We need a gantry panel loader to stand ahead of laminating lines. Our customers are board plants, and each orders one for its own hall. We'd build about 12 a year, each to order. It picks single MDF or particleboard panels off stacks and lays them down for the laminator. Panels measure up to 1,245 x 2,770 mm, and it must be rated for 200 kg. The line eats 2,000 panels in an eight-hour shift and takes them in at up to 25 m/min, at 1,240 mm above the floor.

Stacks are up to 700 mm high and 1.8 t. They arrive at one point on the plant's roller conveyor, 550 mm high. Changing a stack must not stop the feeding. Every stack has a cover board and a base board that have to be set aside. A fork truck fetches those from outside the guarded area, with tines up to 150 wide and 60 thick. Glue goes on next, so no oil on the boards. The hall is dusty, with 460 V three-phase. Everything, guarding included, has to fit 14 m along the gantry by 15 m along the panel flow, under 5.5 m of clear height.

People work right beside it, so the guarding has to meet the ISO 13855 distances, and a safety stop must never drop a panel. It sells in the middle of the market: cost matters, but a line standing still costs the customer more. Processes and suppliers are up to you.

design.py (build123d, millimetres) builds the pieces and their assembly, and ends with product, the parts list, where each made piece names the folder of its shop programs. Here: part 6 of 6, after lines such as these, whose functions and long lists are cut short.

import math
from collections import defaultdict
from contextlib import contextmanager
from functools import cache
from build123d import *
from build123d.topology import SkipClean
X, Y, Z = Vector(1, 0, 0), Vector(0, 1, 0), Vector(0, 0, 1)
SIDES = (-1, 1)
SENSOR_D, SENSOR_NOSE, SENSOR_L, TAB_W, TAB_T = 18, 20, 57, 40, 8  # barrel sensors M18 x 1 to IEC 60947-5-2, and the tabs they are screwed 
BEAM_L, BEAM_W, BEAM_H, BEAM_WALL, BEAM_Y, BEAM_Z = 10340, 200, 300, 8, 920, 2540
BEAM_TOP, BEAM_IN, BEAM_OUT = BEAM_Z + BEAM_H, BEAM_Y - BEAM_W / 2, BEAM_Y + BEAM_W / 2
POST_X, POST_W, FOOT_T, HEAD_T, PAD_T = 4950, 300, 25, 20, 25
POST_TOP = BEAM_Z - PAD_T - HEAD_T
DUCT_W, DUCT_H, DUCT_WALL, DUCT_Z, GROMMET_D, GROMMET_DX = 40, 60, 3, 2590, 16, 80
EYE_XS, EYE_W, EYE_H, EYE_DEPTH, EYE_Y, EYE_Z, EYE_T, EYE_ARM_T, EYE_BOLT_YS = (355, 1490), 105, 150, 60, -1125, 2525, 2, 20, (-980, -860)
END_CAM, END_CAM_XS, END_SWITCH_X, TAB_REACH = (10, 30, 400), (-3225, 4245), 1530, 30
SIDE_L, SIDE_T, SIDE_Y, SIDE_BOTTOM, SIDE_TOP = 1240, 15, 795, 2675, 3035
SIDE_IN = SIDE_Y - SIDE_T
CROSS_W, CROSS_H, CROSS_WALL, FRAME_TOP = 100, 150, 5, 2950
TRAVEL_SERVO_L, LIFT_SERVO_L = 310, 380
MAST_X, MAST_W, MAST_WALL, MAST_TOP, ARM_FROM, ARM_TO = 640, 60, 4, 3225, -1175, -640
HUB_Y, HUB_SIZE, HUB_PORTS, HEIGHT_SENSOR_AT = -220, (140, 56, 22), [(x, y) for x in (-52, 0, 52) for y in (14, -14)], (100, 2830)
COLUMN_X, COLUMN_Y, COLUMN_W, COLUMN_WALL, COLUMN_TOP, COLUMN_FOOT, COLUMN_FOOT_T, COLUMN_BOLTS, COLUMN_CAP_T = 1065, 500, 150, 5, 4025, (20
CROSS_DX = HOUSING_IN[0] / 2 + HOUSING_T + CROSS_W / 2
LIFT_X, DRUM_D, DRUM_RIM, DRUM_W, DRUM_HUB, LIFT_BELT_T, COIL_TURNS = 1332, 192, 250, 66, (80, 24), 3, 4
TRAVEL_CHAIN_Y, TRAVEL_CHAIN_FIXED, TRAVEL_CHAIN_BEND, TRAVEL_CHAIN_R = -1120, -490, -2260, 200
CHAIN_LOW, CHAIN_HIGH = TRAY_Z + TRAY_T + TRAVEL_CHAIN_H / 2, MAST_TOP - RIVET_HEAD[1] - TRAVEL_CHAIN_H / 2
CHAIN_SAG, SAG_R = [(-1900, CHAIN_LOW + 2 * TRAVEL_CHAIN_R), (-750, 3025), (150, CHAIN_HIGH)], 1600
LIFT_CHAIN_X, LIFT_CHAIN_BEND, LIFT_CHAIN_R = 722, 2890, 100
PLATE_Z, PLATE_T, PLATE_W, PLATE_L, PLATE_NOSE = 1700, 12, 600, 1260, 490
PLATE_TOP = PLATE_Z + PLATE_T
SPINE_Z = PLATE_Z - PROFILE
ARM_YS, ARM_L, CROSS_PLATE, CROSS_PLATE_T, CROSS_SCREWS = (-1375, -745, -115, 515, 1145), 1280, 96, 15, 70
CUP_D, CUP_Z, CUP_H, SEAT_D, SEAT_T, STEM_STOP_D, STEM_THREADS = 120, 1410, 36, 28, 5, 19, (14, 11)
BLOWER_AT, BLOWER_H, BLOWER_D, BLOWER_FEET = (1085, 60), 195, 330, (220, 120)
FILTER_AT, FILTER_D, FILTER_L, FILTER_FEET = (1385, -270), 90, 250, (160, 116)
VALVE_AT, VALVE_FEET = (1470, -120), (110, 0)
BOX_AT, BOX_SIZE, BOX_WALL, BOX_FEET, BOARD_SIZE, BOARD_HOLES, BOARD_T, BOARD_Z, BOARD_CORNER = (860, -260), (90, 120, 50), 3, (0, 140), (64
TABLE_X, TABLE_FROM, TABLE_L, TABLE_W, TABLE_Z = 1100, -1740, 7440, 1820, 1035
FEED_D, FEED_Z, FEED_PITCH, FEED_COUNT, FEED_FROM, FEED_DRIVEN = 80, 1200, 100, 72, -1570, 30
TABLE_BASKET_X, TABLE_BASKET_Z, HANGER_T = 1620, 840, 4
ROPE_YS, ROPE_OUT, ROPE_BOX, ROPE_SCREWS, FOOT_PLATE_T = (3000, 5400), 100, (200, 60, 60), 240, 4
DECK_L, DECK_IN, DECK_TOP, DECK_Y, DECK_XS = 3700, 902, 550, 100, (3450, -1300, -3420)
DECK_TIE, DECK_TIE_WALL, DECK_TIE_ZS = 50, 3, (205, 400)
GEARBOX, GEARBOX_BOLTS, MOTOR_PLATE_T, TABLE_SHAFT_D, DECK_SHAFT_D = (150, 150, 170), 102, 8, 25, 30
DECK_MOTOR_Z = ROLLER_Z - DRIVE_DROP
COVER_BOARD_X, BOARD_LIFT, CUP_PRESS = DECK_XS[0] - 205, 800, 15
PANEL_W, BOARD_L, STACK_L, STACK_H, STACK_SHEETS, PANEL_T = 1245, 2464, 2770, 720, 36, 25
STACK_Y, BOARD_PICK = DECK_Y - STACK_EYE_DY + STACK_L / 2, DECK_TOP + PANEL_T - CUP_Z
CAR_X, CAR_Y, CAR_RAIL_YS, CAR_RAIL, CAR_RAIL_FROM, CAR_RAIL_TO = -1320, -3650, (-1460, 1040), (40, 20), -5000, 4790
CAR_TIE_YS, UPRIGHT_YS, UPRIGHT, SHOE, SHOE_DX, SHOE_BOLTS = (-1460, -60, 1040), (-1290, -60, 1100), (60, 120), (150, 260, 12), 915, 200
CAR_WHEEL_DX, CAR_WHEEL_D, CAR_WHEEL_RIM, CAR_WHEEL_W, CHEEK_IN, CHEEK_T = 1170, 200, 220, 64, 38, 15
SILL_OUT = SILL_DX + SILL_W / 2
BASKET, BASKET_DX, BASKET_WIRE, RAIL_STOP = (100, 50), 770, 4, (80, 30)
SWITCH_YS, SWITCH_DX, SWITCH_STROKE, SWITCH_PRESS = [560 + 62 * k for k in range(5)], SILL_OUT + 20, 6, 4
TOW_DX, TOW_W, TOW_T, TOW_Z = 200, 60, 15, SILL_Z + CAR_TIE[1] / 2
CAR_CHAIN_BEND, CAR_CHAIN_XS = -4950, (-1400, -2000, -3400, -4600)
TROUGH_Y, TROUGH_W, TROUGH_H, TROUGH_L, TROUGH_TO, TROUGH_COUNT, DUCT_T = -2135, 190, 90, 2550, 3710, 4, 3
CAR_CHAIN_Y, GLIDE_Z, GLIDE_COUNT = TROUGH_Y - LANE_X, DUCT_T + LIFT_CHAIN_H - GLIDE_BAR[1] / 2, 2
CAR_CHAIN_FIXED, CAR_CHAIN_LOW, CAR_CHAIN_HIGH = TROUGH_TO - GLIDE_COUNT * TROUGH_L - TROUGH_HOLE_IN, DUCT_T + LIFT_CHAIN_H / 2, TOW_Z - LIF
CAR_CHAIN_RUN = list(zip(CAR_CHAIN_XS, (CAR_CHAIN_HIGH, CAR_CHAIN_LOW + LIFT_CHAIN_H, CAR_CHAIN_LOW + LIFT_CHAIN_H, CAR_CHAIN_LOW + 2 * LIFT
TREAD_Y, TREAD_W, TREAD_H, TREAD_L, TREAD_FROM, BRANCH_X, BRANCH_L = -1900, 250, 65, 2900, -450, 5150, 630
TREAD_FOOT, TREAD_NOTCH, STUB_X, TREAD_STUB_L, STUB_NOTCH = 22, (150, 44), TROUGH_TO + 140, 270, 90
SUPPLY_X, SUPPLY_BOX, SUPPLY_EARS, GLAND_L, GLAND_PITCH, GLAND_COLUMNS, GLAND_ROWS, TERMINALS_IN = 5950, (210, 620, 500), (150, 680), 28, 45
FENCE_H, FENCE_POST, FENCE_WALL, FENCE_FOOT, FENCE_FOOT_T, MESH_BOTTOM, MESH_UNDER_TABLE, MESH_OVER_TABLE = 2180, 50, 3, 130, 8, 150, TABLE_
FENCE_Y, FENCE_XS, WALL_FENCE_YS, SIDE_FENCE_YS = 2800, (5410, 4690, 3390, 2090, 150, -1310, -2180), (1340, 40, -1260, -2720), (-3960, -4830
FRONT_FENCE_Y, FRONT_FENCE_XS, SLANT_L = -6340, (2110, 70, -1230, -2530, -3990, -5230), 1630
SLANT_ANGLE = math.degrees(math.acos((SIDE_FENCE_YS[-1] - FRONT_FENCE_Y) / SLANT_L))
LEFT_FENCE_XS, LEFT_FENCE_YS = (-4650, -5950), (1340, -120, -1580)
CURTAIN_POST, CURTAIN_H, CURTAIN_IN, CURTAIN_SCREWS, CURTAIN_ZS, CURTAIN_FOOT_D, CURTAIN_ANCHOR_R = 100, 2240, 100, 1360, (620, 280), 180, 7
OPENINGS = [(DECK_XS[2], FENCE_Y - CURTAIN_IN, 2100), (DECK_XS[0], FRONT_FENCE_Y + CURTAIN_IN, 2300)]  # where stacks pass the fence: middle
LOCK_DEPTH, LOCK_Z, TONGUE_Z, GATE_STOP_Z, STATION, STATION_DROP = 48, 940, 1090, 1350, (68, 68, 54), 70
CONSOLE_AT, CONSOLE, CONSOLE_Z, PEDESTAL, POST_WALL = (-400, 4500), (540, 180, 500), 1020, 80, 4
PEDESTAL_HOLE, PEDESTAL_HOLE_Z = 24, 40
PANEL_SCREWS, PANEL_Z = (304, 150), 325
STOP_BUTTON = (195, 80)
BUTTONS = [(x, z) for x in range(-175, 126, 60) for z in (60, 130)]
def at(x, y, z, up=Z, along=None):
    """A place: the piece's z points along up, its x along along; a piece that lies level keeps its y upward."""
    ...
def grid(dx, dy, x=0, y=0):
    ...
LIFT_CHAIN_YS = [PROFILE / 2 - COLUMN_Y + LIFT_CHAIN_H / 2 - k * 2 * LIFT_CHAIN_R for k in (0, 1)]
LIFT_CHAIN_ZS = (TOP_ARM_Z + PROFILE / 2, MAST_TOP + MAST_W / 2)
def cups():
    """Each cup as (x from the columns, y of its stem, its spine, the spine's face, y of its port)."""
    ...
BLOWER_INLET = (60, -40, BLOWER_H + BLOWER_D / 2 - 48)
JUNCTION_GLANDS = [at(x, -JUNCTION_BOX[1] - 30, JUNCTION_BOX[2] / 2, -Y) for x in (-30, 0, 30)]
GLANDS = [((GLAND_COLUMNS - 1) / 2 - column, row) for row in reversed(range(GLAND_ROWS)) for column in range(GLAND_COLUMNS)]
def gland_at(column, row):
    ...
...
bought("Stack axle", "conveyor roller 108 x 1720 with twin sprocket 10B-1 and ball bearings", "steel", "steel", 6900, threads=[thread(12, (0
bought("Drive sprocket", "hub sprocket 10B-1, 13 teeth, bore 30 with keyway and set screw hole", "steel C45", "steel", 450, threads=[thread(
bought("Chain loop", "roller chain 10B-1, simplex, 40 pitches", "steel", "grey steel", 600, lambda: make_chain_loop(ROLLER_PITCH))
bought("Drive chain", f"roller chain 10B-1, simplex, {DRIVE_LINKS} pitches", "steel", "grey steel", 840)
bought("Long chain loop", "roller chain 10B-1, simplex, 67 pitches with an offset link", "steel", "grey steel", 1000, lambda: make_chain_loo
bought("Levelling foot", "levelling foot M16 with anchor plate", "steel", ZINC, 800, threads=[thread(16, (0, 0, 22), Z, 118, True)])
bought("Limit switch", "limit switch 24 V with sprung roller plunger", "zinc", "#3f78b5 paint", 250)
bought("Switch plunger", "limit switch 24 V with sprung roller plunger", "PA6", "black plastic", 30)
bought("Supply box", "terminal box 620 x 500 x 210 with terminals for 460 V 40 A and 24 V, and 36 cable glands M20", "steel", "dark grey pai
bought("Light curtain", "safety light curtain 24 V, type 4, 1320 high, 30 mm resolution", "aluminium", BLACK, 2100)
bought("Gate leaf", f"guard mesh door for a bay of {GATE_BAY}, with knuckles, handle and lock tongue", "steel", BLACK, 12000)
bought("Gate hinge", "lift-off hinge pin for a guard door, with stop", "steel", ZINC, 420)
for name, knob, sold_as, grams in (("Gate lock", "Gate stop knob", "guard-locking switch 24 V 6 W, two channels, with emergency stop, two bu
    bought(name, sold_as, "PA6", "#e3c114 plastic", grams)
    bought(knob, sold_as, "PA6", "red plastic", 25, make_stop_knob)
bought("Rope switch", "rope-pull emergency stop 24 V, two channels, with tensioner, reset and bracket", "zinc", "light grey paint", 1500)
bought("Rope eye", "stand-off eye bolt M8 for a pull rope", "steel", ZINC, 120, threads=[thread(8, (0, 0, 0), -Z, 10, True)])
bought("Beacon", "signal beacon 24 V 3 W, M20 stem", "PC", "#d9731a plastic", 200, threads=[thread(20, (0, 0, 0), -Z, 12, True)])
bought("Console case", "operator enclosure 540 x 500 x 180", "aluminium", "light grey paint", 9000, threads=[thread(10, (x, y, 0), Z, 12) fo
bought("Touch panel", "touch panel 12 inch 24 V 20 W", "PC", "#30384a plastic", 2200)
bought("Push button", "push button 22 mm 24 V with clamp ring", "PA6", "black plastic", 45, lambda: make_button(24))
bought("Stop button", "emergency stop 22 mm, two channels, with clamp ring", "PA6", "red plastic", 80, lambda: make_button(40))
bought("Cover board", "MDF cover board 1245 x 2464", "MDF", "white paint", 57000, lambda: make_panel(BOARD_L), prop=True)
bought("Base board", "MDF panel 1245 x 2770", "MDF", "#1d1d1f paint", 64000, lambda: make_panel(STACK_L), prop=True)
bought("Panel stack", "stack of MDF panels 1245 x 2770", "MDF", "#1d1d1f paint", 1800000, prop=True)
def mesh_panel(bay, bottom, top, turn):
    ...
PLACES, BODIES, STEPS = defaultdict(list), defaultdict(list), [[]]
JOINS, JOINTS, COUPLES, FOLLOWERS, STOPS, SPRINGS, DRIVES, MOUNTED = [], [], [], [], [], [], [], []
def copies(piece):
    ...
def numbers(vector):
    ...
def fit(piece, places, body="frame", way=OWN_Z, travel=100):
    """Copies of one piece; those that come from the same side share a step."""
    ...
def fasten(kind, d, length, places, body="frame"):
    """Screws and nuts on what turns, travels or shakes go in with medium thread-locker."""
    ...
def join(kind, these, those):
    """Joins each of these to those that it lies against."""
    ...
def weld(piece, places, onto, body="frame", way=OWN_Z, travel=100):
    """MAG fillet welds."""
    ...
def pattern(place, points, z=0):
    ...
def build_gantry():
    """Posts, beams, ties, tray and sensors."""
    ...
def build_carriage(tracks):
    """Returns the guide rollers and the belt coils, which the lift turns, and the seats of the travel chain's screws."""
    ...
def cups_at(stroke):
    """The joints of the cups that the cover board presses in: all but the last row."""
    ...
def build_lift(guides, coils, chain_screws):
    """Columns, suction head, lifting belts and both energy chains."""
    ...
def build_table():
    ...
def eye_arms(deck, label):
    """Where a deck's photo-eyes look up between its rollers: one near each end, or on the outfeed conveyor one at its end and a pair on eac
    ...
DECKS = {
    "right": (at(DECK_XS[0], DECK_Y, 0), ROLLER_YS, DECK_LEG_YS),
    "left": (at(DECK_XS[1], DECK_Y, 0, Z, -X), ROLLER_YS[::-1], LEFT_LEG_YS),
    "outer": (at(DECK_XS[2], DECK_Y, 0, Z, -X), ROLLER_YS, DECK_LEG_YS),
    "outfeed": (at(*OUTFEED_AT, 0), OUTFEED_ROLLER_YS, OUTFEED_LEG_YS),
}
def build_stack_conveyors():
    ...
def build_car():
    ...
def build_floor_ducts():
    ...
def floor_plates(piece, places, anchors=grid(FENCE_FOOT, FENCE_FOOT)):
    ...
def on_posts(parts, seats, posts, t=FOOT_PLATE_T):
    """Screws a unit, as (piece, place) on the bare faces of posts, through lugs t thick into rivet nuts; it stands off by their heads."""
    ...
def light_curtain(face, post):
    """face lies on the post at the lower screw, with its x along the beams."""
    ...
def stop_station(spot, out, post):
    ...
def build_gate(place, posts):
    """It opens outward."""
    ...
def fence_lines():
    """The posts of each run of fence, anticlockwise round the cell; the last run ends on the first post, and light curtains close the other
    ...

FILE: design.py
def build_guarding():
    """Fence, gate, light curtains and console. The plant's conveyor that brings stacks through the front opening is no part of the feeder."""
    aisle, posts = [(LEFT_FENCE_XS[1], y) for y in (LEFT_FENCE_YS[-1], FRONT_FENCE_Y)], {}
    outward = lambda a, b: (Vector(b) - Vector(a)).normalized().cross(Z)
    for line in fence_lines():
        bases = [at(x, y, 0, Z, outward(*line[:2])) for x, y in line if (x, y) not in posts]
        for spot, base, foot in zip(line, bases, floor_plates("Fence foot", bases)):
            walled = spot[0] == FENCE_XS[0] and spot[1] in WALL_FENCE_YS
            posts[spot] = weld("Dark fence post" if walled else "Aisle post" if spot in aisle else "Fence post", base * Pos(0, 0, FENCE_FOOT_T), [foot])
            join("press", fit("Post cap", base * Pos(0, 0, FENCE_H), travel=20), posts[spot])
            if walled:
                weld("Post brace", base * at(-FENCE_POST / 2, -FENCE_FOOT_T / 2, FENCE_FOOT_T, Y), [foot] + posts[spot], way=Z, travel=450)
            if spot in aisle:
                light_curtain(base * at(-FENCE_POST / 2, 0, CURTAIN_ZS[1], Z, -X), posts[spot])
        for a, b in zip(line, line[1:]):
            bay, place = round(math.dist(a, b)), at((a[0] + b[0]) / 2, (a[1] + b[1]) / 2, 0, outward(a, b))
            if b == (FENCE_XS[-1], FENCE_Y):
                build_gate(place, posts[a] + posts[b])
                continue
            turn = SLANT_ANGLE if b == (FENCE_XS[0], SIDE_FENCE_YS[-1]) else 0
            for heights in [(MESH_BOTTOM, MESH_UNDER_TABLE), (MESH_OVER_TABLE, FENCE_H)] if b[0] < TABLE_X < a[0] else [(MESH_BOTTOM, FENCE_H)]:
                on_posts([(mesh_panel(bay, *heights, turn), place)], [place * seat for seat in mesh_screws(bay, *heights, turn)], posts[a] + posts[b], 3)
    for spot, out in ((aisle[0], -X), ((FRONT_FENCE_XS[0], FRONT_FENCE_Y), -Y)):
        stop_station(spot, out, posts[spot])
    for (x, y, width), z in zip(OPENINGS, CURTAIN_ZS):
        for s in SIDES:
            base = at(x + s * width / 2, y, 0, Z, X * -s)
            post = weld("Curtain post", base * Pos(0, 0, FENCE_FOOT_T), floor_plates("Curtain foot", [base], CURTAIN_ANCHORS))
            weld("Curtain cap", base * Pos(0, 0, FENCE_FOOT_T + CURTAIN_H), post)
            light_curtain(base * Pos(CURTAIN_POST / 2, 0, z), post)
        fit("Beacon", base * Pos(0, 0, FENCE_FOOT_T + CURTAIN_H + MOTOR_PLATE_T))
    foot = floor_plates("Console plate", [at(*CONSOLE_AT, 0)])
    weld("Console plate", at(*CONSOLE_AT, CONSOLE_Z - FENCE_FOOT_T), weld("Pedestal", at(*CONSOLE_AT, FENCE_FOOT_T), foot))
    fit("Pedestal grommet", at(CONSOLE_AT[0], CONSOLE_AT[1] - PEDESTAL / 2, FENCE_FOOT_T + PEDESTAL_HOLE_Z, Y), way=-Y, travel=10)
    console = at(*CONSOLE_AT, CONSOLE_Z)
    case = fit("Console case", console)
    fasten("Bolt", 10, 20, [console * at(x, y, -FENCE_FOOT_T, -Z) for x, y in grid(FENCE_FOOT, FENCE_FOOT)])
    fit("Touch panel", screen := console * at(0, CONSOLE[1] / 2, PANEL_Z, Y))
    fasten("Screw", 4, 10, pattern(screen, grid(*PANEL_SCREWS), 6))
    for piece, spots in (("Push button", BUTTONS), ("Stop button", [STOP_BUTTON])):
        join("clamp", fit(piece, [console * at(x, CONSOLE[1] / 2, z, Y) for x, z in spots]), case)


def cable(d, finish, *way):
    """A cable along straight runs with rounded corners; a name says on which body the points after it lie, a fourth number is a bend's radius."""
    corners, body = [], "frame"
    for item in way:
        if isinstance(item, str):
            body = item
        else:
            corners.append((body, Vector(*tuple(item)[:3]), (*item, 4 * d)[3]))
    runs = [b[1] - a[1] for a, b in zip(corners, corners[1:])]
    through = [(*corners[0][:2], runs[0])]
    for (body, point, radius), before, after in zip(corners[1:], runs, runs[1:]):
        reach = min(radius * math.tan(math.radians(before.get_angle(after)) / 2), 0.49 * before.length, 0.49 * after.length)
        through += [(body, point - before.normalized() * reach, before), (body, point + after.normalized() * reach, after)] if reach > 1 else [(body, point, after)]
    through.append((*corners[-1][:2], runs[-1]))
    return {"d": d, "finish": finish, "through": [[body, [round(v, 1) for v in point], numbers(run.normalized())] for body, point, run in through]}


def plug(piece, number, place, lead=120):
    """The last two points of a cable that comes in along the z of a place on a copy."""
    seat = PLACES[piece][number - 1] * place
    return (seat * Pos(0, 0, lead)).position, seat.position

def cables():
    orange, black, green, blue, hose = "#d9631e plastic", "black rubber", "#2f6b3c plastic", "#5fa8b8 plastic", "#8d8578 plastic"
    beam_end, pitch, low = BEAM_L / 2 + 20, 13, 7

    def from_box(gland):
        return plug("Supply box", 1, gland_at(*GLANDS[gland]) * Pos(0, 0, -TERMINALS_IN), TERMINALS_IN + 90)[::-1]

    def under_tread(gland, x):
        column, row = GLANDS[gland]
        return [*from_box(gland), *[(end, TREAD_Y + pitch * column, low + pitch * row) for end in (FENCE_XS[0], x)]]

    def outside(gland, k, side):
        """Over the other cables, and onto the floor outside the right fence."""
        start, x = from_box(gland), FENCE_XS[0] + 200 + pitch * k
        return [*start, (x, start[1].Y, start[1].Z), (x, TREAD_Y + side * 350, start[1].Z), (x, TREAD_Y + side * 500, low)]

    def along_front(gland, k, x):
        way, (near, far), y = outside(gland, k, -1), fence_lines()[-1][::-1], FRONT_FENCE_Y - 150 - pitch * k
        return [*way, (way[-1][0], near[1], low), (way[-1][0] + far[0] - near[0], y, low), (x, y, low)]

    def to_tray(k):
        x, y, way = POST_X + POST_W / 2 + 12, -BEAM_OUT + 14 * (8 - k) + 10, under_tread(2 + k, BRANCH_X + pitch * (3.5 - k))
        lane, _, z = way[-1]
        return [*way, (lane, -1110, z), (lane, -1070, 110), (x, y, 400), (x, y, POST_TOP - 50), (beam_end, y, POST_TOP - 30)]

    def to_carriage(k, top):
        y, lane = TRAVEL_CHAIN_Y - 33 + 11 * k, MAST_X + 150 - 14 * k
        bend, sag = [(TRAVEL_CHAIN_BEND - TRAVEL_CHAIN_R, y, z, TRAVEL_CHAIN_R) for z in (CHAIN_LOW, CHAIN_SAG[0][1])], [(x, y, z, SAG_R) for x, z in CHAIN_SAG]
        up, level = to_tray(k), CHAIN_LOW + 14 * (6 - k)
        return [*up, (*up[-1][:2], level), (beam_end, y, level), (POST_X, y, level), (POST_X - 300, y, CHAIN_LOW), (TRAVEL_CHAIN_FIXED + 100, y, CHAIN_LOW), "carriage", *bend, *sag, (lane, y, CHAIN_HIGH), (lane, y, top)]

    def past_column(k):
        lane, top = MAST_X + 150 - 14 * k, 3380 + 14 * k
        return [*to_carriage(k, top), (lane, -750, top), (lane - 170, -700, top), (lane - 170, -260 + 14 * k, top)]

    def to_servo(k, axis, length, x):
        return [*past_column(k), *plug(f"{axis} servo stator", 1, at(x, 100, 75 - length, Y), 160 + 14 * k)]

    def to_head(k):
        x, (moving, fixed), bend, top = MAST_X + 150 - 14 * k, LIFT_CHAIN_YS, LIFT_CHAIN_BEND - LIFT_CHAIN_R, LIFT_CHAIN_ZS[0] + 50 + 14 * k
        inside = COLUMN_X - 14 * (k - 4)
        return [*to_carriage(k, 3365), (x, fixed, 3365), (x, fixed, LIFT_CHAIN_ZS[1]), "lift", (x, fixed, bend, LIFT_CHAIN_R), (x, moving, bend, LIFT_CHAIN_R), (x, moving, top), (inside, moving, top), (inside, moving, COLUMN_TOP - 100), (inside, -COLUMN_Y, PLATE_TOP + 300), (inside, -COLUMN_Y, SPINE_Z - 15), (COLUMN_X - 80 * (k - 4), -280, SPINE_Z - 15)]

    def from_sensor(piece, number):
        return plug(piece, number, Pos(0, 0, SENSOR_L), 28)[::-1]

    def port(hub, k):
        return plug("Sensor hub", hub, Pos(*HUB_PORTS[k], HUB_SIZE[2] + 10), 100 - 12 * k)

    def under_carriage(k, *start):
        """From a sensor on the carriage, along the underside of the cross tubes to their hub."""
        (x, y, _), end, z = start[-1], port(1, k), FRAME_TOP - CROSS_H - 4
        lane, riser = HUB_Y + sum(HUB_PORTS[k]), COLUMN_X - CROSS_DX + CROSS_W / 2 + 5
        return ["carriage", *start, (x, y, z), (x, lane, z), (riser, lane, z), (riser, lane, end[0].Z), *end]

    def eye_leads(hub, deck, label, body, z):
        """From a deck's photo-eyes over its ties to its hub."""
        leads = []
        for k, arm in enumerate(eye_arms(deck, label), 1):
            eye, end = (arm * Pos(0, 0, TAB_T + SENSOR_L)).position, port(hub, k)
            leads.append(cable(5, black, body, eye, (eye.X, eye.Y, z), (end[0].X, eye.Y + math.copysign(150, end[0].Y - eye.Y), z), (end[0].X, end[0].Y, z), *end))
        return leads

    def to_hub(gland, hub):
        end = port(hub, 0)
        return [*under_tread(gland, end[0].X), (end[0].X, end[0].Y, low), *end]

    def up_to(piece, number, seat, side):
        """From the floor on one side of a unit, up into its underside."""
        end = (PLACES[piece][number - 1] * seat).position
        return [Vector(end.X, end.Y, low) + side, (end.X, end.Y, 110), end]

    def up_to_beacon(number):
        x, y, z = PLACES["Beacon"][number - 1].position
        return [(x, y - 150, low), (x, y - 55, 120), (x, y - 55, z + 20), (x, y - 25, z + 20)]

    def under_table(gland, k):
        x, riser, lane = notch - 30 + 20 * k, TABLE_BASKET_X + 80 + 16 * k, TABLE_BASKET_X + 16 * k
        return [*under_tread(gland, x), (x, -1750, low + pitch), (x, -1580 + 16 * k, low), (riser, -1580 + 16 * k, low), (riser, -1170, low), (riser, -1170, TABLE_BASKET_Z + 90), (lane, -1060, TABLE_BASKET_Z + 90), (lane, -900, TABLE_BASKET_Z + 12), (lane, 650, TABLE_BASKET_Z + 12)]

    def behind_fence(gland, k, y):
        lane = TABLE_BASKET_X + 16 * k
        return [*under_table(gland, k), (lane, 2150, TABLE_BASKET_Z + 12), (lane, 2150, low), (lane, y, low)]

    def to_car(k):
        """Into the trough's end, under the glide bars to the chain's fixed end, and along the tow arm."""
        x, y, arm, bed = STUB_X + pitch * (k - 1.5), CAR_CHAIN_Y - pitch * (k - 1.5), CAR_X + TOW_DX + 100 - pitch * k, DUCT_T + low
        feed = [(x, y, low + pitch), (TROUGH_TO - 100, y, bed), (CAR_CHAIN_FIXED + 130, y, bed), (CAR_CHAIN_FIXED + 50, y, CAR_CHAIN_LOW), (CAR_CHAIN_FIXED - 100, y, CAR_CHAIN_LOW)]
        loop = [(CAR_CHAIN_BEND - LIFT_CHAIN_R, y, z, LIFT_CHAIN_R) for z in (CAR_CHAIN_LOW, CAR_CHAIN_RUN[-1][1])] + [(u, y, z, SAG_R) for u, z in CAR_CHAIN_RUN[::-1]]
        return [*under_tread(16 + k, x), *feed, "car", *loop, (arm, y, CAR_CHAIN_HIGH), (arm, CAR_Y + 1330, on_ties), (arm, CAR_Y + CAR_TIE_YS[-1] + 20 - 14 * k, on_ties)]

    def in_basket(k, y):
        way, x = to_car(k), CAR_X + BASKET_DX + 21 - 14 * k
        return [*way, (x, *way[-1][1:]), (x, CAR_Y + y, on_ties)]

    box, notch, gland = Vector(*BOX_AT, PLATE_TOP + 32), BRANCH_X - TREAD_L, BOX_SIZE[1] / 2 + 14
    console, (terminals, mirrored) = Vector(*CONSOLE_AT, CONSOLE_Z), [at(GEARBOX[0] / 2 + 120, s * 95, GEARBOX[2] / 2 + 45) for s in SIDES]
    car, on_ties, car_hub, height = Vector(CAR_X, CAR_Y), TOW_Z + TOW_T + 5, port(5, 0), from_sensor("Height sensor", 1)
    curtain, station, stroke = Pos(25, 0, 20), Pos(0, -STATION_DROP - STATION[1] / 2, 25), from_sensor("Proximity switch", 2)
    lines = [
        cable(13, orange, *to_servo(0, "Travel", TRAVEL_SERVO_L, -14)),
        cable(9, green, *to_servo(1, "Travel", TRAVEL_SERVO_L, 18)),
        cable(13, orange, *to_servo(2, "Lift", LIFT_SERVO_L, -14)),
        cable(9, green, *to_servo(3, "Lift", LIFT_SERVO_L, 18)),
        cable(11, black, *to_head(4), (COLUMN_X, -280, PLATE_TOP + 90), *plug("Blower", 1, at(-100, -155, BLOWER_H, -Y), 185)),
        cable(8, black, *to_head(5), box + Vector(125, -20, 8), box + Vector(70, -gland - 70, 8), box + Vector(-18, -gland - 70, 0), box + Vector(-18, -gland + 24, 0), box + Vector(0, -27, -11)),
        *[cable(5, black, "lift", box + Vector(0.8 * x, 26, -11), box + Vector(x, 40, 0), box + Vector(x, gland + 10, 0), box + Vector(x, gland + 90 - x, -12), (VALVE_AT[0] - 110, -85 - x, PLATE_TOP + 20), (VALVE_AT[0] - 90, VALVE_AT[1], PLATE_TOP + 160 + x), *plug("Vacuum valve", 1, at(dx, 0, top), 55)) for x, dx, top in ((-18, -20, 106), (18, 24, 98))],
        cable(8, black, *past_column(6), port(1, 0)[0] + Z * 200, port(1, 0)[1]),
        cable(5, black, *under_carriage(1, *stroke, stroke[1] - X * 175)),
        cable(5, black, *under_carriage(2, *from_sensor("Proximity switch", 1), (LIFT_X + 15, -SIDE_IN + 78, SIDE_BOTTOM - TAB_REACH), (LIFT_X + 15, -680, SIDE_BOTTOM))),
        *[cable(5, black, *under_carriage(k, *from_sensor("Photo eye", number))) for k, number in ((3, 1), (4, 2))],
        cable(5, black, *under_carriage(5, *height, height[1] + Vector(-24, -45))),
        *[cable(5, black, *(up := to_tray(7 + k)), (beam_end + 14, up[-1][1], DUCT_Z + 10 * k), (beam_end + 14, -BEAM_OUT - DUCT_W / 2, DUCT_Z + 10 * k), (x + GROMMET_DX, -BEAM_OUT - DUCT_W / 2, DUCT_Z + 10 * k), (x + GROMMET_DX, -BEAM_OUT - DUCT_W / 2, EYE_Z), (x + 25, -BEAM_OUT - DUCT_W / 2, EYE_Z), (x + 25, EYE_Y + EYE_T + 45, EYE_Z)) for k, x in enumerate(EYE_XS[::-1])],
        cable(7, "#8fb52c plastic", *(way := under_tread(1, BRANCH_X + 4.5 * pitch)), (way[-1][0], -1100, way[-1][2]), *plug("Earth lug", 1, at(26, 0, 4.5, X), 84)),
        cable(8, black, *outside(0, 0, 1), (FENCE_XS[0] + 200, 740, low), *up_to("Junction box", 1, JUNCTION_GLANDS[2], Vector(400, -35))),
        *[cable(5, black, (eye := (arm * Pos(0, 0, TAB_T + SENSOR_L)).position), (eye.X, eye.Y, low), (eye.X, 730 + 30 * k, low), *up_to("Junction box", 1, JUNCTION_GLANDS[1 - k], Vector(-400, 30 * k - 45))) for k, arm in enumerate(eye_arms(DECKS["right"][0], "right"))],
        cable(11, black, *under_tread(12, notch + 30), (notch + 30, -1750, low + pitch), (notch + 30, -1650, low), (DECK_XS[0] + 1130, -1650, low), (DECK_XS[0] + 1130, 1500, low), *plug("Deck gearmotor", 1, terminals, 80)),
        cable(11, black, *behind_fence(13, 2, 3100), (-120, 3100, low), (-120, 4200, low), (CONSOLE_AT[0], 4250, 48), (*CONSOLE_AT, 48, 34), console + Z * (PANEL_Z + 50), console + Vector(0, 45, PANEL_Z + 50)),
        cable(6, black, *behind_fence(14, 1, ROPE_YS[0] - 50), *up_to("Rope switch", 1, Pos(50, -ROPE_BOX[1] / 2, ROPE_OUT), X * 170)),
        cable(4, "red plastic", plug("Rope switch", 1, Pos(-ROPE_BOX[0] / 2, 0, ROPE_OUT))[1], plug("Rope eye", 1, Pos(16, 0, ROPE_OUT))[1]),
        cable(11, black, *under_table(15, 0), (TABLE_BASKET_X, 800, 925), (1090, 900, 925), *plug("Table gearmotor", 1, terminals, 80)),
        cable(6, black, console + Vector(125, 45, PANEL_Z - 90), console + Vector(125, -40, PANEL_Z - 90), *plug("Stop button", 1, at(0, 0, -45, -Z), 85)),
        *[cable(3, black, console + Vector(0.7 * x, 45, PANEL_Z - z / 2), console + Vector(0.7 * x, z / 4 - 20, PANEL_Z - z / 2), console + Vector(x, z / 4 - 20, z), console + Vector(x, 45, z)) for x, z in BUTTONS],
        cable(11, black, *to_car(0)[:-1], car + Vector(1126, 1330, 150), car + Vector(1126, 1480, DECK_MOTOR_Z + 95), *plug("Mirrored gearmotor", 3, mirrored, 80)),
        cable(7, black, *in_basket(1, 930), car + Vector(BASKET_DX + 7, 880, 200), car + Vector(SILL_OUT + 20, 880, 200), *plug("Limit switch", 5, at(0, 35, 20, Y), 50)),
        *[cable(5, black, "car", *plug("Limit switch", k, at(12, 35, 20, Y), 45)[::-1], *plug("Limit switch", k + 1, at(-12, 35, 20, Y), 45)) for k in range(1, len(SWITCH_YS))],
        cable(13, black, *in_basket(2, 170), car + Vector(BASKET_DX - 7, 100, 230), car + Vector(-CAR_WHEEL_DX - 195, 100, 230), *plug("Car gearmotor", 1, terminals, 80)),
        cable(8, black, *(way := to_car(3)), (car_hub[0].X, *way[-1][1:]), (car_hub[0].X, car_hub[0].Y, on_ties), *car_hub),
        cable(6, black, *along_front(11, 0, up_to_beacon(2)[0][0]), *up_to_beacon(2)),
        *[cable(6, black, *along_front(19 + k, k, way[0].X), *way) for k, way in enumerate([*[up_to("Light curtain", number, curtain, Y * -130) for number in (6, 5)], up_to("Stop station", 2, station, Y * -80), up_to("Light curtain", 2, curtain, X * 130)], 1)],
        cable(8, black, *under_tread(24, TREAD_FROM - 60), (TREAD_FROM - 60, FENCE_Y + 50, low), *up_to("Gate lock", 1, Pos(0, LOCK_Z, 25), X * 150)),
        cable(11, black, *under_tread(26, -2295), (-2295, 1000, low), *plug("Mirrored gearmotor", 1, mirrored, 90)),
        cable(11, black, *under_tread(27, -2310), (-2310, 2300, low), (-2250, 2420, low), *plug("Mirrored gearmotor", 2, mirrored, 120)),
        cable(11, black, *under_tread(33, DECK_XS[2] - 1130), (DECK_XS[2] - 1130, -1320, low), *plug("Deck gearmotor", 2, terminals, 80)),
        cable(6, black, *under_tread(28, up_to_beacon(1)[0][0]), *up_to_beacon(1)),
        *[cable(6, black, *under_tread(number, way[0].X), *way) for number, way in ((29, up_to("Light curtain", 4, curtain, Vector(25, -130))), (32, up_to("Light curtain", 3, curtain, Vector(-25, -130))), (34, up_to("Light curtain", 1, curtain, Y * -130)), (35, up_to("Stop station", 1, station, Y * -150)))],
        *[cable(8, black, *to_hub(number, hub)) for hub, number in enumerate((25, 30, 31), 2)],
        *[lead for hub, label in enumerate(("left", "outer", "outfeed"), 2) for lead in eye_leads(hub, DECKS[label][0], label, "frame", DECK_TIE_ZS[0] + DECK_TIE / 2 + 3)],
        *eye_leads(5, at(CAR_X, CAR_Y, 0), "car", "car", TOW_Z + 3),
        cable(50, hose, "lift", *plug("Blower", 1, at(*BLOWER_INLET, X), 190)[::-1], *plug("Filter", 1, at(-50, 0, 117), 195)),
        cable(32, hose, "lift", plug("Filter", 1, at(VALVE_AT[0] - FILTER_AT[0], 62, 55, Y))[1], plug("Vacuum valve", 1, at(0, -38, 55, -Y))[1]),
        cable(30, hose, "lift", *plug("Vacuum valve", 1, at(0, 38, 55, Y), 130)[::-1], *plug("Hose barb", 3, Pos(0, 0, 40), 130)),
        cable(30, hose, "lift", *[plug("Hose barb", k, Pos(0, 0, 10))[1] for k in (1, 2)]),
    ]
    for k in range(1, len(cups()) + 1):
        lines.append(cable(8, blue, f"cup {k}", *plug("Stem elbow", k, at(22, 0, 22, X), 50)[::-1], "lift", *plug("Tube fitting", k, Pos(0, 0, 20), 35)))
    return lines


if __name__ == "__main__":
    build_lift(*build_carriage(build_gantry()))
    build_table()
    build_stack_conveyors()
    build_floor_ducts()
    build_car()
    build_guarding()
    assembly = Compound(children=[
        *copies("Post foot"),  # Post foot
        *copies("Post"),  # Post
        *copies("Post head"),  # Post head
        *copies("Knee web"),  # Knee web
        *copies("Knee strut"),  # Knee strut
        *copies("Floor anchor M20x25"),  # Floor anchor M20x25
        *copies("Rating plate"),  # Rating plate
        *copies("Box strap"),  # Box strap
        *copies("Junction box"),  # Junction box
        *copies("Screw M6x12"),  # Screw M6x12
        *copies("Earth lug"),  # Earth lug
        *copies("Screw M8x16"),  # Screw M8x16
        *copies("Left front beam"),  # Left front beam
        *copies("Backing ring"),  # Backing ring
        *copies("Right front beam"),  # Right front beam
        *copies("Beam cap"),  # Beam cap
        *copies("Beam pad"),  # Beam pad
        *copies("Tie pad"),  # Tie pad
        *copies("Buffer lug"),  # Buffer lug
        *copies("Buffer rib"),  # Buffer rib
        *copies("Tension lug"),  # Tension lug
        *copies("Short track"),  # Short track
        *copies("Track"),  # Track
        *copies("Hold down strip"),  # Hold down strip
        *copies("Beam duct"),  # Beam duct
        *copies("Sensor duct"),  # Sensor duct
        *copies("End cam"),  # End cam
        *copies("Bolt M20x40"),  # Bolt M20x40
        *copies("Left rear beam"),  # Left rear beam
        *copies("Right rear beam"),  # Right rear beam
        *copies("End tie"),  # End tie
        *copies("Tie plate"),  # Tie plate
        *copies("Tie shim"),  # Tie shim
        *copies("Bolt M16x35"),  # Bolt M16x35
        *copies("End deck"),  # End deck
        *copies("Screw M8x12"),  # Screw M8x12
        *copies("Travel buffer"),  # Travel buffer
        *copies("Anchor tray"),  # Anchor tray
        *copies("Tray"),  # Tray
        *copies("End tray"),  # End tray
        *copies("Tray bracket"),  # Tray bracket
        *copies("Tray splice"),  # Tray splice
        *copies("Nut M6"),  # Nut M6
        *copies("Sign"),  # Sign
        *copies("Duct grommet"),  # Duct grommet
        *copies("Sensor arm"),  # Sensor arm
        *copies("Screw M8x80"),  # Screw M8x80
        *copies("Sensor hood"),  # Sensor hood
        *copies("Optical sensor"),  # Optical sensor
        *copies("Screw M4x10"),  # Screw M4x10
        *copies("Cross tube"),  # Cross tube
        *copies("Housing side"),  # Housing side
        *copies("Housing face"),  # Housing face
        *copies("Buffer pad"),  # Buffer pad
        *copies("Housing tab"),  # Housing tab
        *copies("Bearing stand"),  # Bearing stand
        *copies("Reducer stand"),  # Reducer stand
        *copies("Travel stand"),  # Travel stand
        *copies("Drip hanger"),  # Drip hanger
        *copies("Drip tray"),  # Drip tray
        *copies("Drip tray end"),  # Drip tray end
        *copies("Bumper tube"),  # Bumper tube
        *copies("Bumper cap"),  # Bumper cap
        *copies("Carriage side"),  # Carriage side
        *copies("Sensor tab"),  # Sensor tab
        *copies("Chain mast"),  # Chain mast
        *copies("Chain arm"),  # Chain arm
        *copies("Chain lug"),  # Chain lug
        *copies("Rivet nut"),  # Rivet nut
        *copies("Hub strap"),  # Hub strap
        *copies("Sensor hub"),  # Sensor hub
        *copies("Screw M6x30"),  # Screw M6x30
        *copies("Proximity switch"),  # Proximity switch
        *copies("Height sensor"),  # Height sensor
        *copies("Photo eye"),  # Photo eye
        *copies("Face axle"),  # Face axle
        *copies("Small bearing outer"),  # Small bearing outer
        *copies("Small bearing inner"),  # Small bearing inner
        *copies("Grooved roller"),  # Grooved roller
        *copies("Face sleeve"),  # Face sleeve
        *copies("Guide roller"),  # Guide roller
        *copies("Side axle"),  # Side axle
        *copies("Side sleeve"),  # Side sleeve
        *copies("Axle shim"),  # Axle shim
        *copies("Bolt M12x30"),  # Bolt M12x30
        *copies("Nut M10"),  # Nut M10
        *copies("Bolt M10x80"),  # Bolt M10x80
        *copies("Bolt M10x60"),  # Bolt M10x60
        *copies("Wheel pin"),  # Wheel pin
        *copies("Wheel bearing outer"),  # Wheel bearing outer
        *copies("Wheel bearing inner"),  # Wheel bearing inner
        *copies("Wheel hub"),  # Wheel hub
        *copies("Wheel tyre"),  # Wheel tyre
        *copies("Pin cap"),  # Pin cap
        *copies("Bolt M12x25"),  # Bolt M12x25
        *copies("Follower block"),  # Follower block
        *copies("Bolt M10x30"),  # Bolt M10x30
        *copies("Follower stud"),  # Follower stud
        *copies("Follower roller"),  # Follower roller
        *copies("Follower nut"),  # Follower nut
        *copies("Eccentric stud"),  # Eccentric stud
        *copies("Eccentric roller"),  # Eccentric roller
        *copies("Follower washer"),  # Follower washer
        *copies("Lift shaft"),  # Lift shaft
        *copies("Key 80"),  # Key 80
        *copies("Key 125"),  # Key 125
        *copies("Helical reducer"),  # Helical reducer
        *copies("Helical reducer output"),  # Helical reducer output
        *copies("Helical reducer input"),  # Helical reducer input
        *copies("Lift servo stator"),  # Lift servo stator
        *copies("Lift servo rotor"),  # Lift servo rotor
        *copies("Screw M10x30"),  # Screw M10x30
        *copies("Lift drum"),  # Lift drum
        *copies("Set screw M10x20"),  # Set screw M10x20
        *copies("Flange bearing housing"),  # Flange bearing housing
        *copies("Flange bearing insert"),  # Flange bearing insert
        *copies("Set screw M8x6"),  # Set screw M8x6
        *copies("Bolt M14x30"),  # Bolt M14x30
        *copies("Bolt M12x35"),  # Bolt M12x35
        *copies("Travel shaft"),  # Travel shaft
        *copies("Key 56"),  # Key 56
        *copies("Bevel reducer"),  # Bevel reducer
        *copies("Bevel reducer output"),  # Bevel reducer output
        *copies("Bevel reducer input"),  # Bevel reducer input
        *copies("Travel servo stator"),  # Travel servo stator
        *copies("Travel servo rotor"),  # Travel servo rotor
        *copies("Travel pulley"),  # Travel pulley
        *copies("Set screw M8x16"),  # Set screw M8x16
        *copies("Idler axle"),  # Idler axle
        *copies("Idler"),  # Idler
        *copies("Idler sleeve"),  # Idler sleeve
        *copies("Stay"),  # Stay
        *copies("Drive plate"),  # Drive plate
        *copies("Hook"),  # Hook
        *copies("Tension block"),  # Tension block
        *copies("Nut M16"),  # Nut M16
        *copies("Bolt M16x90"),  # Bolt M16x90
        *copies("Toothed plate"),  # Toothed plate
        *copies("Travel belt"),  # Travel belt
        *copies("Travel belt loop"),  # Travel belt loop
        *copies("Belt clamp"),  # Belt clamp
        *copies("Screw M8x45"),  # Screw M8x45
        *copies("Belt keeper"),  # Belt keeper
        *copies("Sunk screw M8x35"),  # Sunk screw M8x35
        *copies("Lift belt coil"),  # Lift belt coil
        *copies("Column foot"),  # Column foot
        *copies("Column"),  # Column
        *copies("Nut plate"),  # Nut plate
        *copies("Column cap"),  # Column cap
        *copies("Stroke cam"),  # Stroke cam
        *copies("Column stop"),  # Column stop
        *copies("Column grommet"),  # Column grommet
        *copies("Head plate"),  # Head plate
        *copies("Belt anchor"),  # Belt anchor
        *copies("Belt pin"),  # Belt pin
        *copies("Left spine"),  # Left spine
        *copies("Right spine"),  # Right spine
        *copies("Slot nut"),  # Slot nut
        *copies("Screw M8x20"),  # Screw M8x20
        *copies("Spine gasket"),  # Spine gasket
        *copies("Spine cap"),  # Spine cap
        *copies("Gauge cap"),  # Gauge cap
        *copies("Screw M6x20"),  # Screw M6x20
        *copies("Gauge case"),  # Gauge case
        *copies("Gauge dial"),  # Gauge dial
        *copies("Screw plug"),  # Screw plug
        *copies("Cross plate"),  # Cross plate
        *copies("Screw M8x25"),  # Screw M8x25
        *copies("Cup arm"),  # Cup arm
        *copies("Twin slot nut"),  # Twin slot nut
        *copies("Arm cap"),  # Arm cap
        *copies("Cup holder"),  # Cup holder
        *copies("Screw M6x40"),  # Screw M6x40
        *copies("Cup stem"),  # Cup stem
        *copies("Cup plate"),  # Cup plate
        *copies("Cup lip"),  # Cup lip
        *copies("Cup spring"),  # Cup spring
        *copies("Stem elbow"),  # Stem elbow
        *copies("Tube fitting"),  # Tube fitting
        *copies("Hose barb"),  # Hose barb
        *copies("Blower"),  # Blower
        *copies("Bolt M10x20"),  # Bolt M10x20
        *copies("Filter"),  # Filter
        *copies("Screw M6x14"),  # Screw M6x14
        *copies("Vacuum valve"),  # Vacuum valve
        *copies("Terminal box"),  # Terminal box
        *copies("Buffer"),  # Buffer
        *copies("Head board"),  # Head board
        *copies("Screw M3x8"),  # Screw M3x8
        *copies("Terminal lid"),  # Terminal lid
        *copies("Screw M4x12"),  # Screw M4x12
        *copies("Lift belt"),  # Lift belt
        *copies("Tapped jaw"),  # Tapped jaw
        *copies("Belt jaw"),  # Belt jaw
        *copies("Sunk screw M6x20"),  # Sunk screw M6x20
        *copies("Top arm"),  # Top arm
        *copies("Screw M8x100"),  # Screw M8x100
        *copies("Lift chain"),  # Lift chain
        *copies("Lift chain root"),  # Lift chain root
        *copies("Travel chain bed"),  # Travel chain bed
        *copies("Travel chain"),  # Travel chain
        *copies("Screw M6x16"),  # Screw M6x16
        *copies("Leg plate"),  # Leg plate
        *copies("Table leg"),  # Table leg
        *copies("Floor anchor M8x10"),  # Floor anchor M8x10
        *copies("Table brace"),  # Table brace
        *copies("Nut M8"),  # Nut M8
        *copies("Table bearer"),  # Table bearer
        *copies("Profile cap"),  # Profile cap
        *copies("Corner plate"),  # Corner plate
        *copies("Table basket"),  # Table basket
        *copies("Front runner"),  # Front runner
        *copies("Rear runner"),  # Rear runner
        *copies("Rope switch"),  # Rope switch
        *copies("Rope eye"),  # Rope eye
        *copies("Gusset"),  # Gusset
        *copies("End fence"),  # End fence
        *copies("Gap strip"),  # Gap strip
        *copies("Feed motor plate"),  # Feed motor plate
        *copies("Table gearmotor"),  # Table gearmotor
        *copies("Table gearmotor shaft"),  # Table gearmotor shaft
        *copies("Bolt M10x25"),  # Bolt M10x25
        *copies("Feed pulley"),  # Feed pulley
        *copies("Set screw M6x8"),  # Set screw M6x8
        *copies("Roller comb"),  # Roller comb
        *copies("Side guide"),  # Side guide
        *copies("Feed axle"),  # Feed axle
        *copies("Feed roller"),  # Feed roller
        *copies("Driven roller"),  # Driven roller
        *copies("Feed belt"),  # Feed belt
        *copies("Feed drive belt"),  # Feed drive belt
        *copies("Belt guard"),  # Belt guard
        *copies("Deck leg"),  # Deck leg
        *copies("Leg plug"),  # Leg plug
        *copies("Deck tie"),  # Deck tie
        *copies("Deck rail"),  # Deck rail
        *copies("Motor plate"),  # Motor plate
        *copies("Jack lug"),  # Jack lug
        *copies("Eye arm"),  # Eye arm
        *copies("Stop arm"),  # Stop arm
        *copies("Board stop"),  # Board stop
        *copies("Guide lug"),  # Guide lug
        *copies("Levelling foot"),  # Levelling foot
        *copies("Stack axle"),  # Stack axle
        *copies("Stack roller"),  # Stack roller
        *copies("Deck gearmotor"),  # Deck gearmotor
        *copies("Deck gearmotor shaft"),  # Deck gearmotor shaft
        *copies("Drive sprocket"),  # Drive sprocket
        *copies("Chain loop"),  # Chain loop
        *copies("Drive chain"),  # Drive chain
        *copies("Bolt M10x50"),  # Bolt M10x50
        *copies("Drive cover"),  # Drive cover
        *copies("Screw M6x10"),  # Screw M6x10
        *copies("Chain guard"),  # Chain guard
        *copies("Guard end"),  # Guard end
        *copies("Guide bar"),  # Guide bar
        *copies("Rod M16x150"),  # Rod M16x150
        *copies("Floor anchor M10x8"),  # Floor anchor M10x8
        *copies("Mirrored gearmotor"),  # Mirrored gearmotor
        *copies("Mirrored gearmotor shaft"),  # Mirrored gearmotor shaft
        *copies("Stack guide"),  # Stack guide
        *copies("Outfeed rail"),  # Outfeed rail
        *copies("Short rail"),  # Short rail
        *copies("Notched rail"),  # Notched rail
        *copies("Flared guide"),  # Flared guide
        *copies("Fork pocket"),  # Fork pocket
        *copies("Long chain loop"),  # Long chain loop
        *copies("Outfeed guard"),  # Outfeed guard
        *copies("Rear outfeed guard"),  # Rear outfeed guard
        *copies("Panel stack"),  # Panel stack
        *copies("Cover board"),  # Cover board
        *copies("Base board"),  # Base board
        *copies("Supply box"),  # Supply box
        *copies("Cable trough"),  # Cable trough
        *copies("Trough divider"),  # Trough divider
        *copies("Glide bar"),  # Glide bar
        *copies("Floor anchor M6x6"),  # Floor anchor M6x6
        *copies("Tread cover"),  # Tread cover
        *copies("Floor anchor M6x3"),  # Floor anchor M6x3
        *copies("Tread branch"),  # Tread branch
        *copies("Tread stub"),  # Tread stub
        *copies("Car chain bed"),  # Car chain bed
        *copies("Floor anchor M6x7"),  # Floor anchor M6x7
        *copies("Car rail"),  # Car rail
        *copies("Rail screw"),  # Rail screw
        *copies("Rail stop"),  # Rail stop
        *copies("Slow cam rail"),  # Slow cam rail
        *copies("Slow cam"),  # Slow cam
        *copies("Screw M5x12"),  # Screw M5x12
        *copies("Stop cam rail"),  # Stop cam rail
        *copies("Stop cam"),  # Stop cam
        *copies("Drive sill"),  # Drive sill
        *copies("Car tie"),  # Car tie
        *copies("Switch sill"),  # Switch sill
        *copies("Shoe pad"),  # Shoe pad
        *copies("Tow arm"),  # Tow arm
        *copies("Wheel cheek"),  # Wheel cheek
        *copies("Torque cheek"),  # Torque cheek
        *copies("Cover lug"),  # Cover lug
        *copies("Car gearmotor"),  # Car gearmotor
        *copies("Car gearmotor shaft"),  # Car gearmotor shaft
        *copies("Long axle"),  # Long axle
        *copies("Short axle"),  # Short axle
        *copies("Wheel sleeve"),  # Wheel sleeve
        *copies("Floating wheel"),  # Floating wheel
        *copies("Guided wheel"),  # Guided wheel
        *copies("Stub axle"),  # Stub axle
        *copies("Cover hood"),  # Cover hood
        *copies("Cover side"),  # Cover side
        *copies("Axle side"),  # Axle side
        *copies("Limit switch"),  # Limit switch
        *copies("Switch plunger"),  # Switch plunger
        *copies("Screw M5x45"),  # Screw M5x45
        *copies("Wire basket"),  # Wire basket
        *copies("Screw M5x8"),  # Screw M5x8
        *copies("Upright shoe"),  # Upright shoe
        *copies("Upright"),  # Upright
        *copies("Car angle"),  # Car angle
        *copies("Car eye arm"),  # Car eye arm
        *copies("Car chain"),  # Car chain
        *copies("Screw M6x25"),  # Screw M6x25
        *copies("Fence foot"),  # Fence foot
        *copies("Fence post"),  # Fence post
        *copies("Post cap"),  # Post cap
        *copies("Dark fence post"),  # Dark fence post
        *copies("Post brace"),  # Post brace
        *copies("Mesh panel 870"),  # Mesh panel 870
        *copies("Mesh panel 1240"),  # Mesh panel 1240
        *copies("Mesh panel 1460"),  # Mesh panel 1460
        *copies("Mesh panel 1300"),  # Mesh panel 1300
        *copies("Mesh panel 720"),  # Mesh panel 720
        *copies("Low mesh panel"),  # Low mesh panel
        *copies("Mesh panel 1940"),  # Mesh panel 1940
        *copies("Gate lintel"),  # Gate lintel
        *copies("Gate hinge"),  # Gate hinge
        *copies("Gate lock"),  # Gate lock
        *copies("Gate stop knob"),  # Gate stop knob
        *copies("Gate leaf"),  # Gate leaf
        *copies("Gate sign"),  # Gate sign
        *copies("Screw M5x16"),  # Screw M5x16
        *copies("Nut M5"),  # Nut M5
        *copies("Aisle post"),  # Aisle post
        *copies("Light curtain"),  # Light curtain
        *copies("Mesh panel 2040"),  # Mesh panel 2040
        *copies("Mesh panel 1630"),  # Mesh panel 1630
        *copies("Stop station"),  # Stop station
        *copies("Station knob"),  # Station knob
        *copies("Curtain foot"),  # Curtain foot
        *copies("Curtain post"),  # Curtain post
        *copies("Curtain cap"),  # Curtain cap
        *copies("Beacon"),  # Beacon
        *copies("Console plate"),  # Console plate
        *copies("Pedestal"),  # Pedestal
        *copies("Pedestal grommet"),  # Pedestal grommet
        *copies("Console case"),  # Console case
        *copies("Touch panel"),  # Touch panel
        *copies("Push button"),  # Push button
        *copies("Stop button"),  # Stop button
    ])

    product = {
        "name": "Twin-beam gantry panel feeder",
        "yearly": 12,

        "pieces": PIECES,
        "bodies": {"frame": [], **{name: members for name, members in BODIES.items() if name != "frame"}},
        "joins": JOINS,
        "joints": JOINTS,
        "stops": STOPS,
        "couples": COUPLES,
        "followers": FOLLOWERS,
        "springs": SPRINGS,
        "drives": DRIVES,
        "tools": [{"on": "Head plate-1", "at": [COLUMN_X, ARM_YS[2], CUP_Z], "payload_kg": 200}],
        # The line's cabinet is left out; every cable starts at a gland of its own in the supply box outside the right fence.
        # Earth: 16 mm2 from that box to the lug on the right front post's foot; carriage, head, table, conveyors and car, which run on
        # plastic or stand apart, each by the earth core of its own motor's cable; the console and the guarding carry 24 V only.
        # 460 V three-phase, fused 40 A, a breaker for each drive. Straight from the main switch, so that no safety stop ends the vacuum:
        #   blower 4.3 A: contactor and motor switch, 4 x 1.5 mm2, through both chains and the front column
        # Through two contactors, which the safety controller drops 0.6 s after it has made the drives brake (stop category 1):
        #   travel servo 9 A, peak 23 A: servo drive, 4 x 2.5 mm2 with brake pair, through the travel chain; encoder cable beside it
        #   lift servo 12 A, peak 23 A: servo drive, 4 x 2.5 mm2 with brake pair, through the travel chain; encoder cable beside it
        #   table 1.7 A, four stack conveyors and the car's deck 2.4 A each: an inverter each, 4 x 1.5 mm2 on the floor, to the car through its chain
        #   car 1 A: inverter, 4 x 1.5 mm2 with brake pair; the brake's rectifier, 0.3 A, has a contactor of its own ahead of the inverter
        # 24 V DC, 10 A, from the cabinet's supply:
        #   servo brakes 1 A each: the drives' brake outputs
        #   vacuum valve 0.35 A, which needs current to let go, and vacuum switch: a PLC output and input, by the head cable to the head board, fused 1 A
        #   two optical sensors over the table, through the beam duct, and the stack height sensor, by the carriage's hub: analogue inputs
        #   travel end switch, lift stroke switch and two slack-belt eyes, by the same hub: the servo drives' quick-stop inputs
        #   five car switches: PLC inputs, by one cable that loops from switch to switch
        #   three light curtains, gate lock, four stop buttons and the pull rope: the safety controller, two channels each
        #   four muting eyes, by the outfeed conveyor's hub: the safety controller, which mutes the rear curtain while a stack covers them in
        #     their order, for 25 s at most; the front curtain is muted likewise, by a kit of four eyes and a
        #     hub on the plant's conveyor, with a cable of its own to the cabinet, and the aisle's never
        #   two beacons, the muting lamps: its outputs; touch panel 0.9 A and buttons, one a hold-to-run muting override: console cable
        #   the console's terminal strip is left out, and its leads are drawn from the touch panel
        # The gate stays locked until all has stopped and the panel is laid down, and when the mains fail.
        # Each hose is pushed over its stub and held by a hose clip; it is drawn from the stub's mouth
        "cables": cables(),
        "order": STEPS[0],
        "stands": False,
        "mounted": MOUNTED,
        "show": [
            {"move": {"lift": 200}, "seconds": 0.4},
            {"move": {"travel": DECK_XS[1] - COLUMN_X}, "seconds": 1.2},
            {"move": {"lift": DECK_TOP + STACK_H - CUP_Z}, "seconds": 0.5},
            {"move": {"lift": 200}, "seconds": 0.5},
            {"move": {"travel": 0, "car": 120}, "seconds": 1.2},
            {"move": {"lift": FEED_Z + FEED_D / 2 + PANEL_T - CUP_Z}, "seconds": 0.5},
            {"move": {"lift": 100, "table motor": 300}, "seconds": 0.5},
            {"move": {"travel": COVER_BOARD_X - COLUMN_X, "table motor": 1080, "car": 240}, "seconds": 1.2},
            {"move": {"lift": BOARD_PICK, "car deck motor": 180, "outfeed motor": 180}, "seconds": 1.2},
            {"move": {"lift": BOARD_PICK - CUP_PRESS, **cups_at(CUP_PRESS)}, "seconds": 0.2},
            {"move": {"lift": BOARD_PICK, **cups_at(0)}, "seconds": 0.2},
            {"move": {"lift": BOARD_PICK + BOARD_LIFT, "cover board": BOARD_LIFT, "right motor": 180}, "seconds": 1.1},
        ],
        "spec": {
            "grams": 8600000,
            "volts": 460,
            "loads": [{"on": "Head plate-1", "newtons": 2000, "way": [0, 0, -1], "at": [COLUMN_X, ARM_YS[2], PLATE_Z]}],
            "flows": [{"of": "air", "bar": -0.3, "in": numbers(plug("Tube fitting", 4, Pos(0, 0, 18))[1]), "out": numbers(plug("Hose barb", 3, Pos(0, 0, 38))[1]), "bore": 6}],
        },
    }
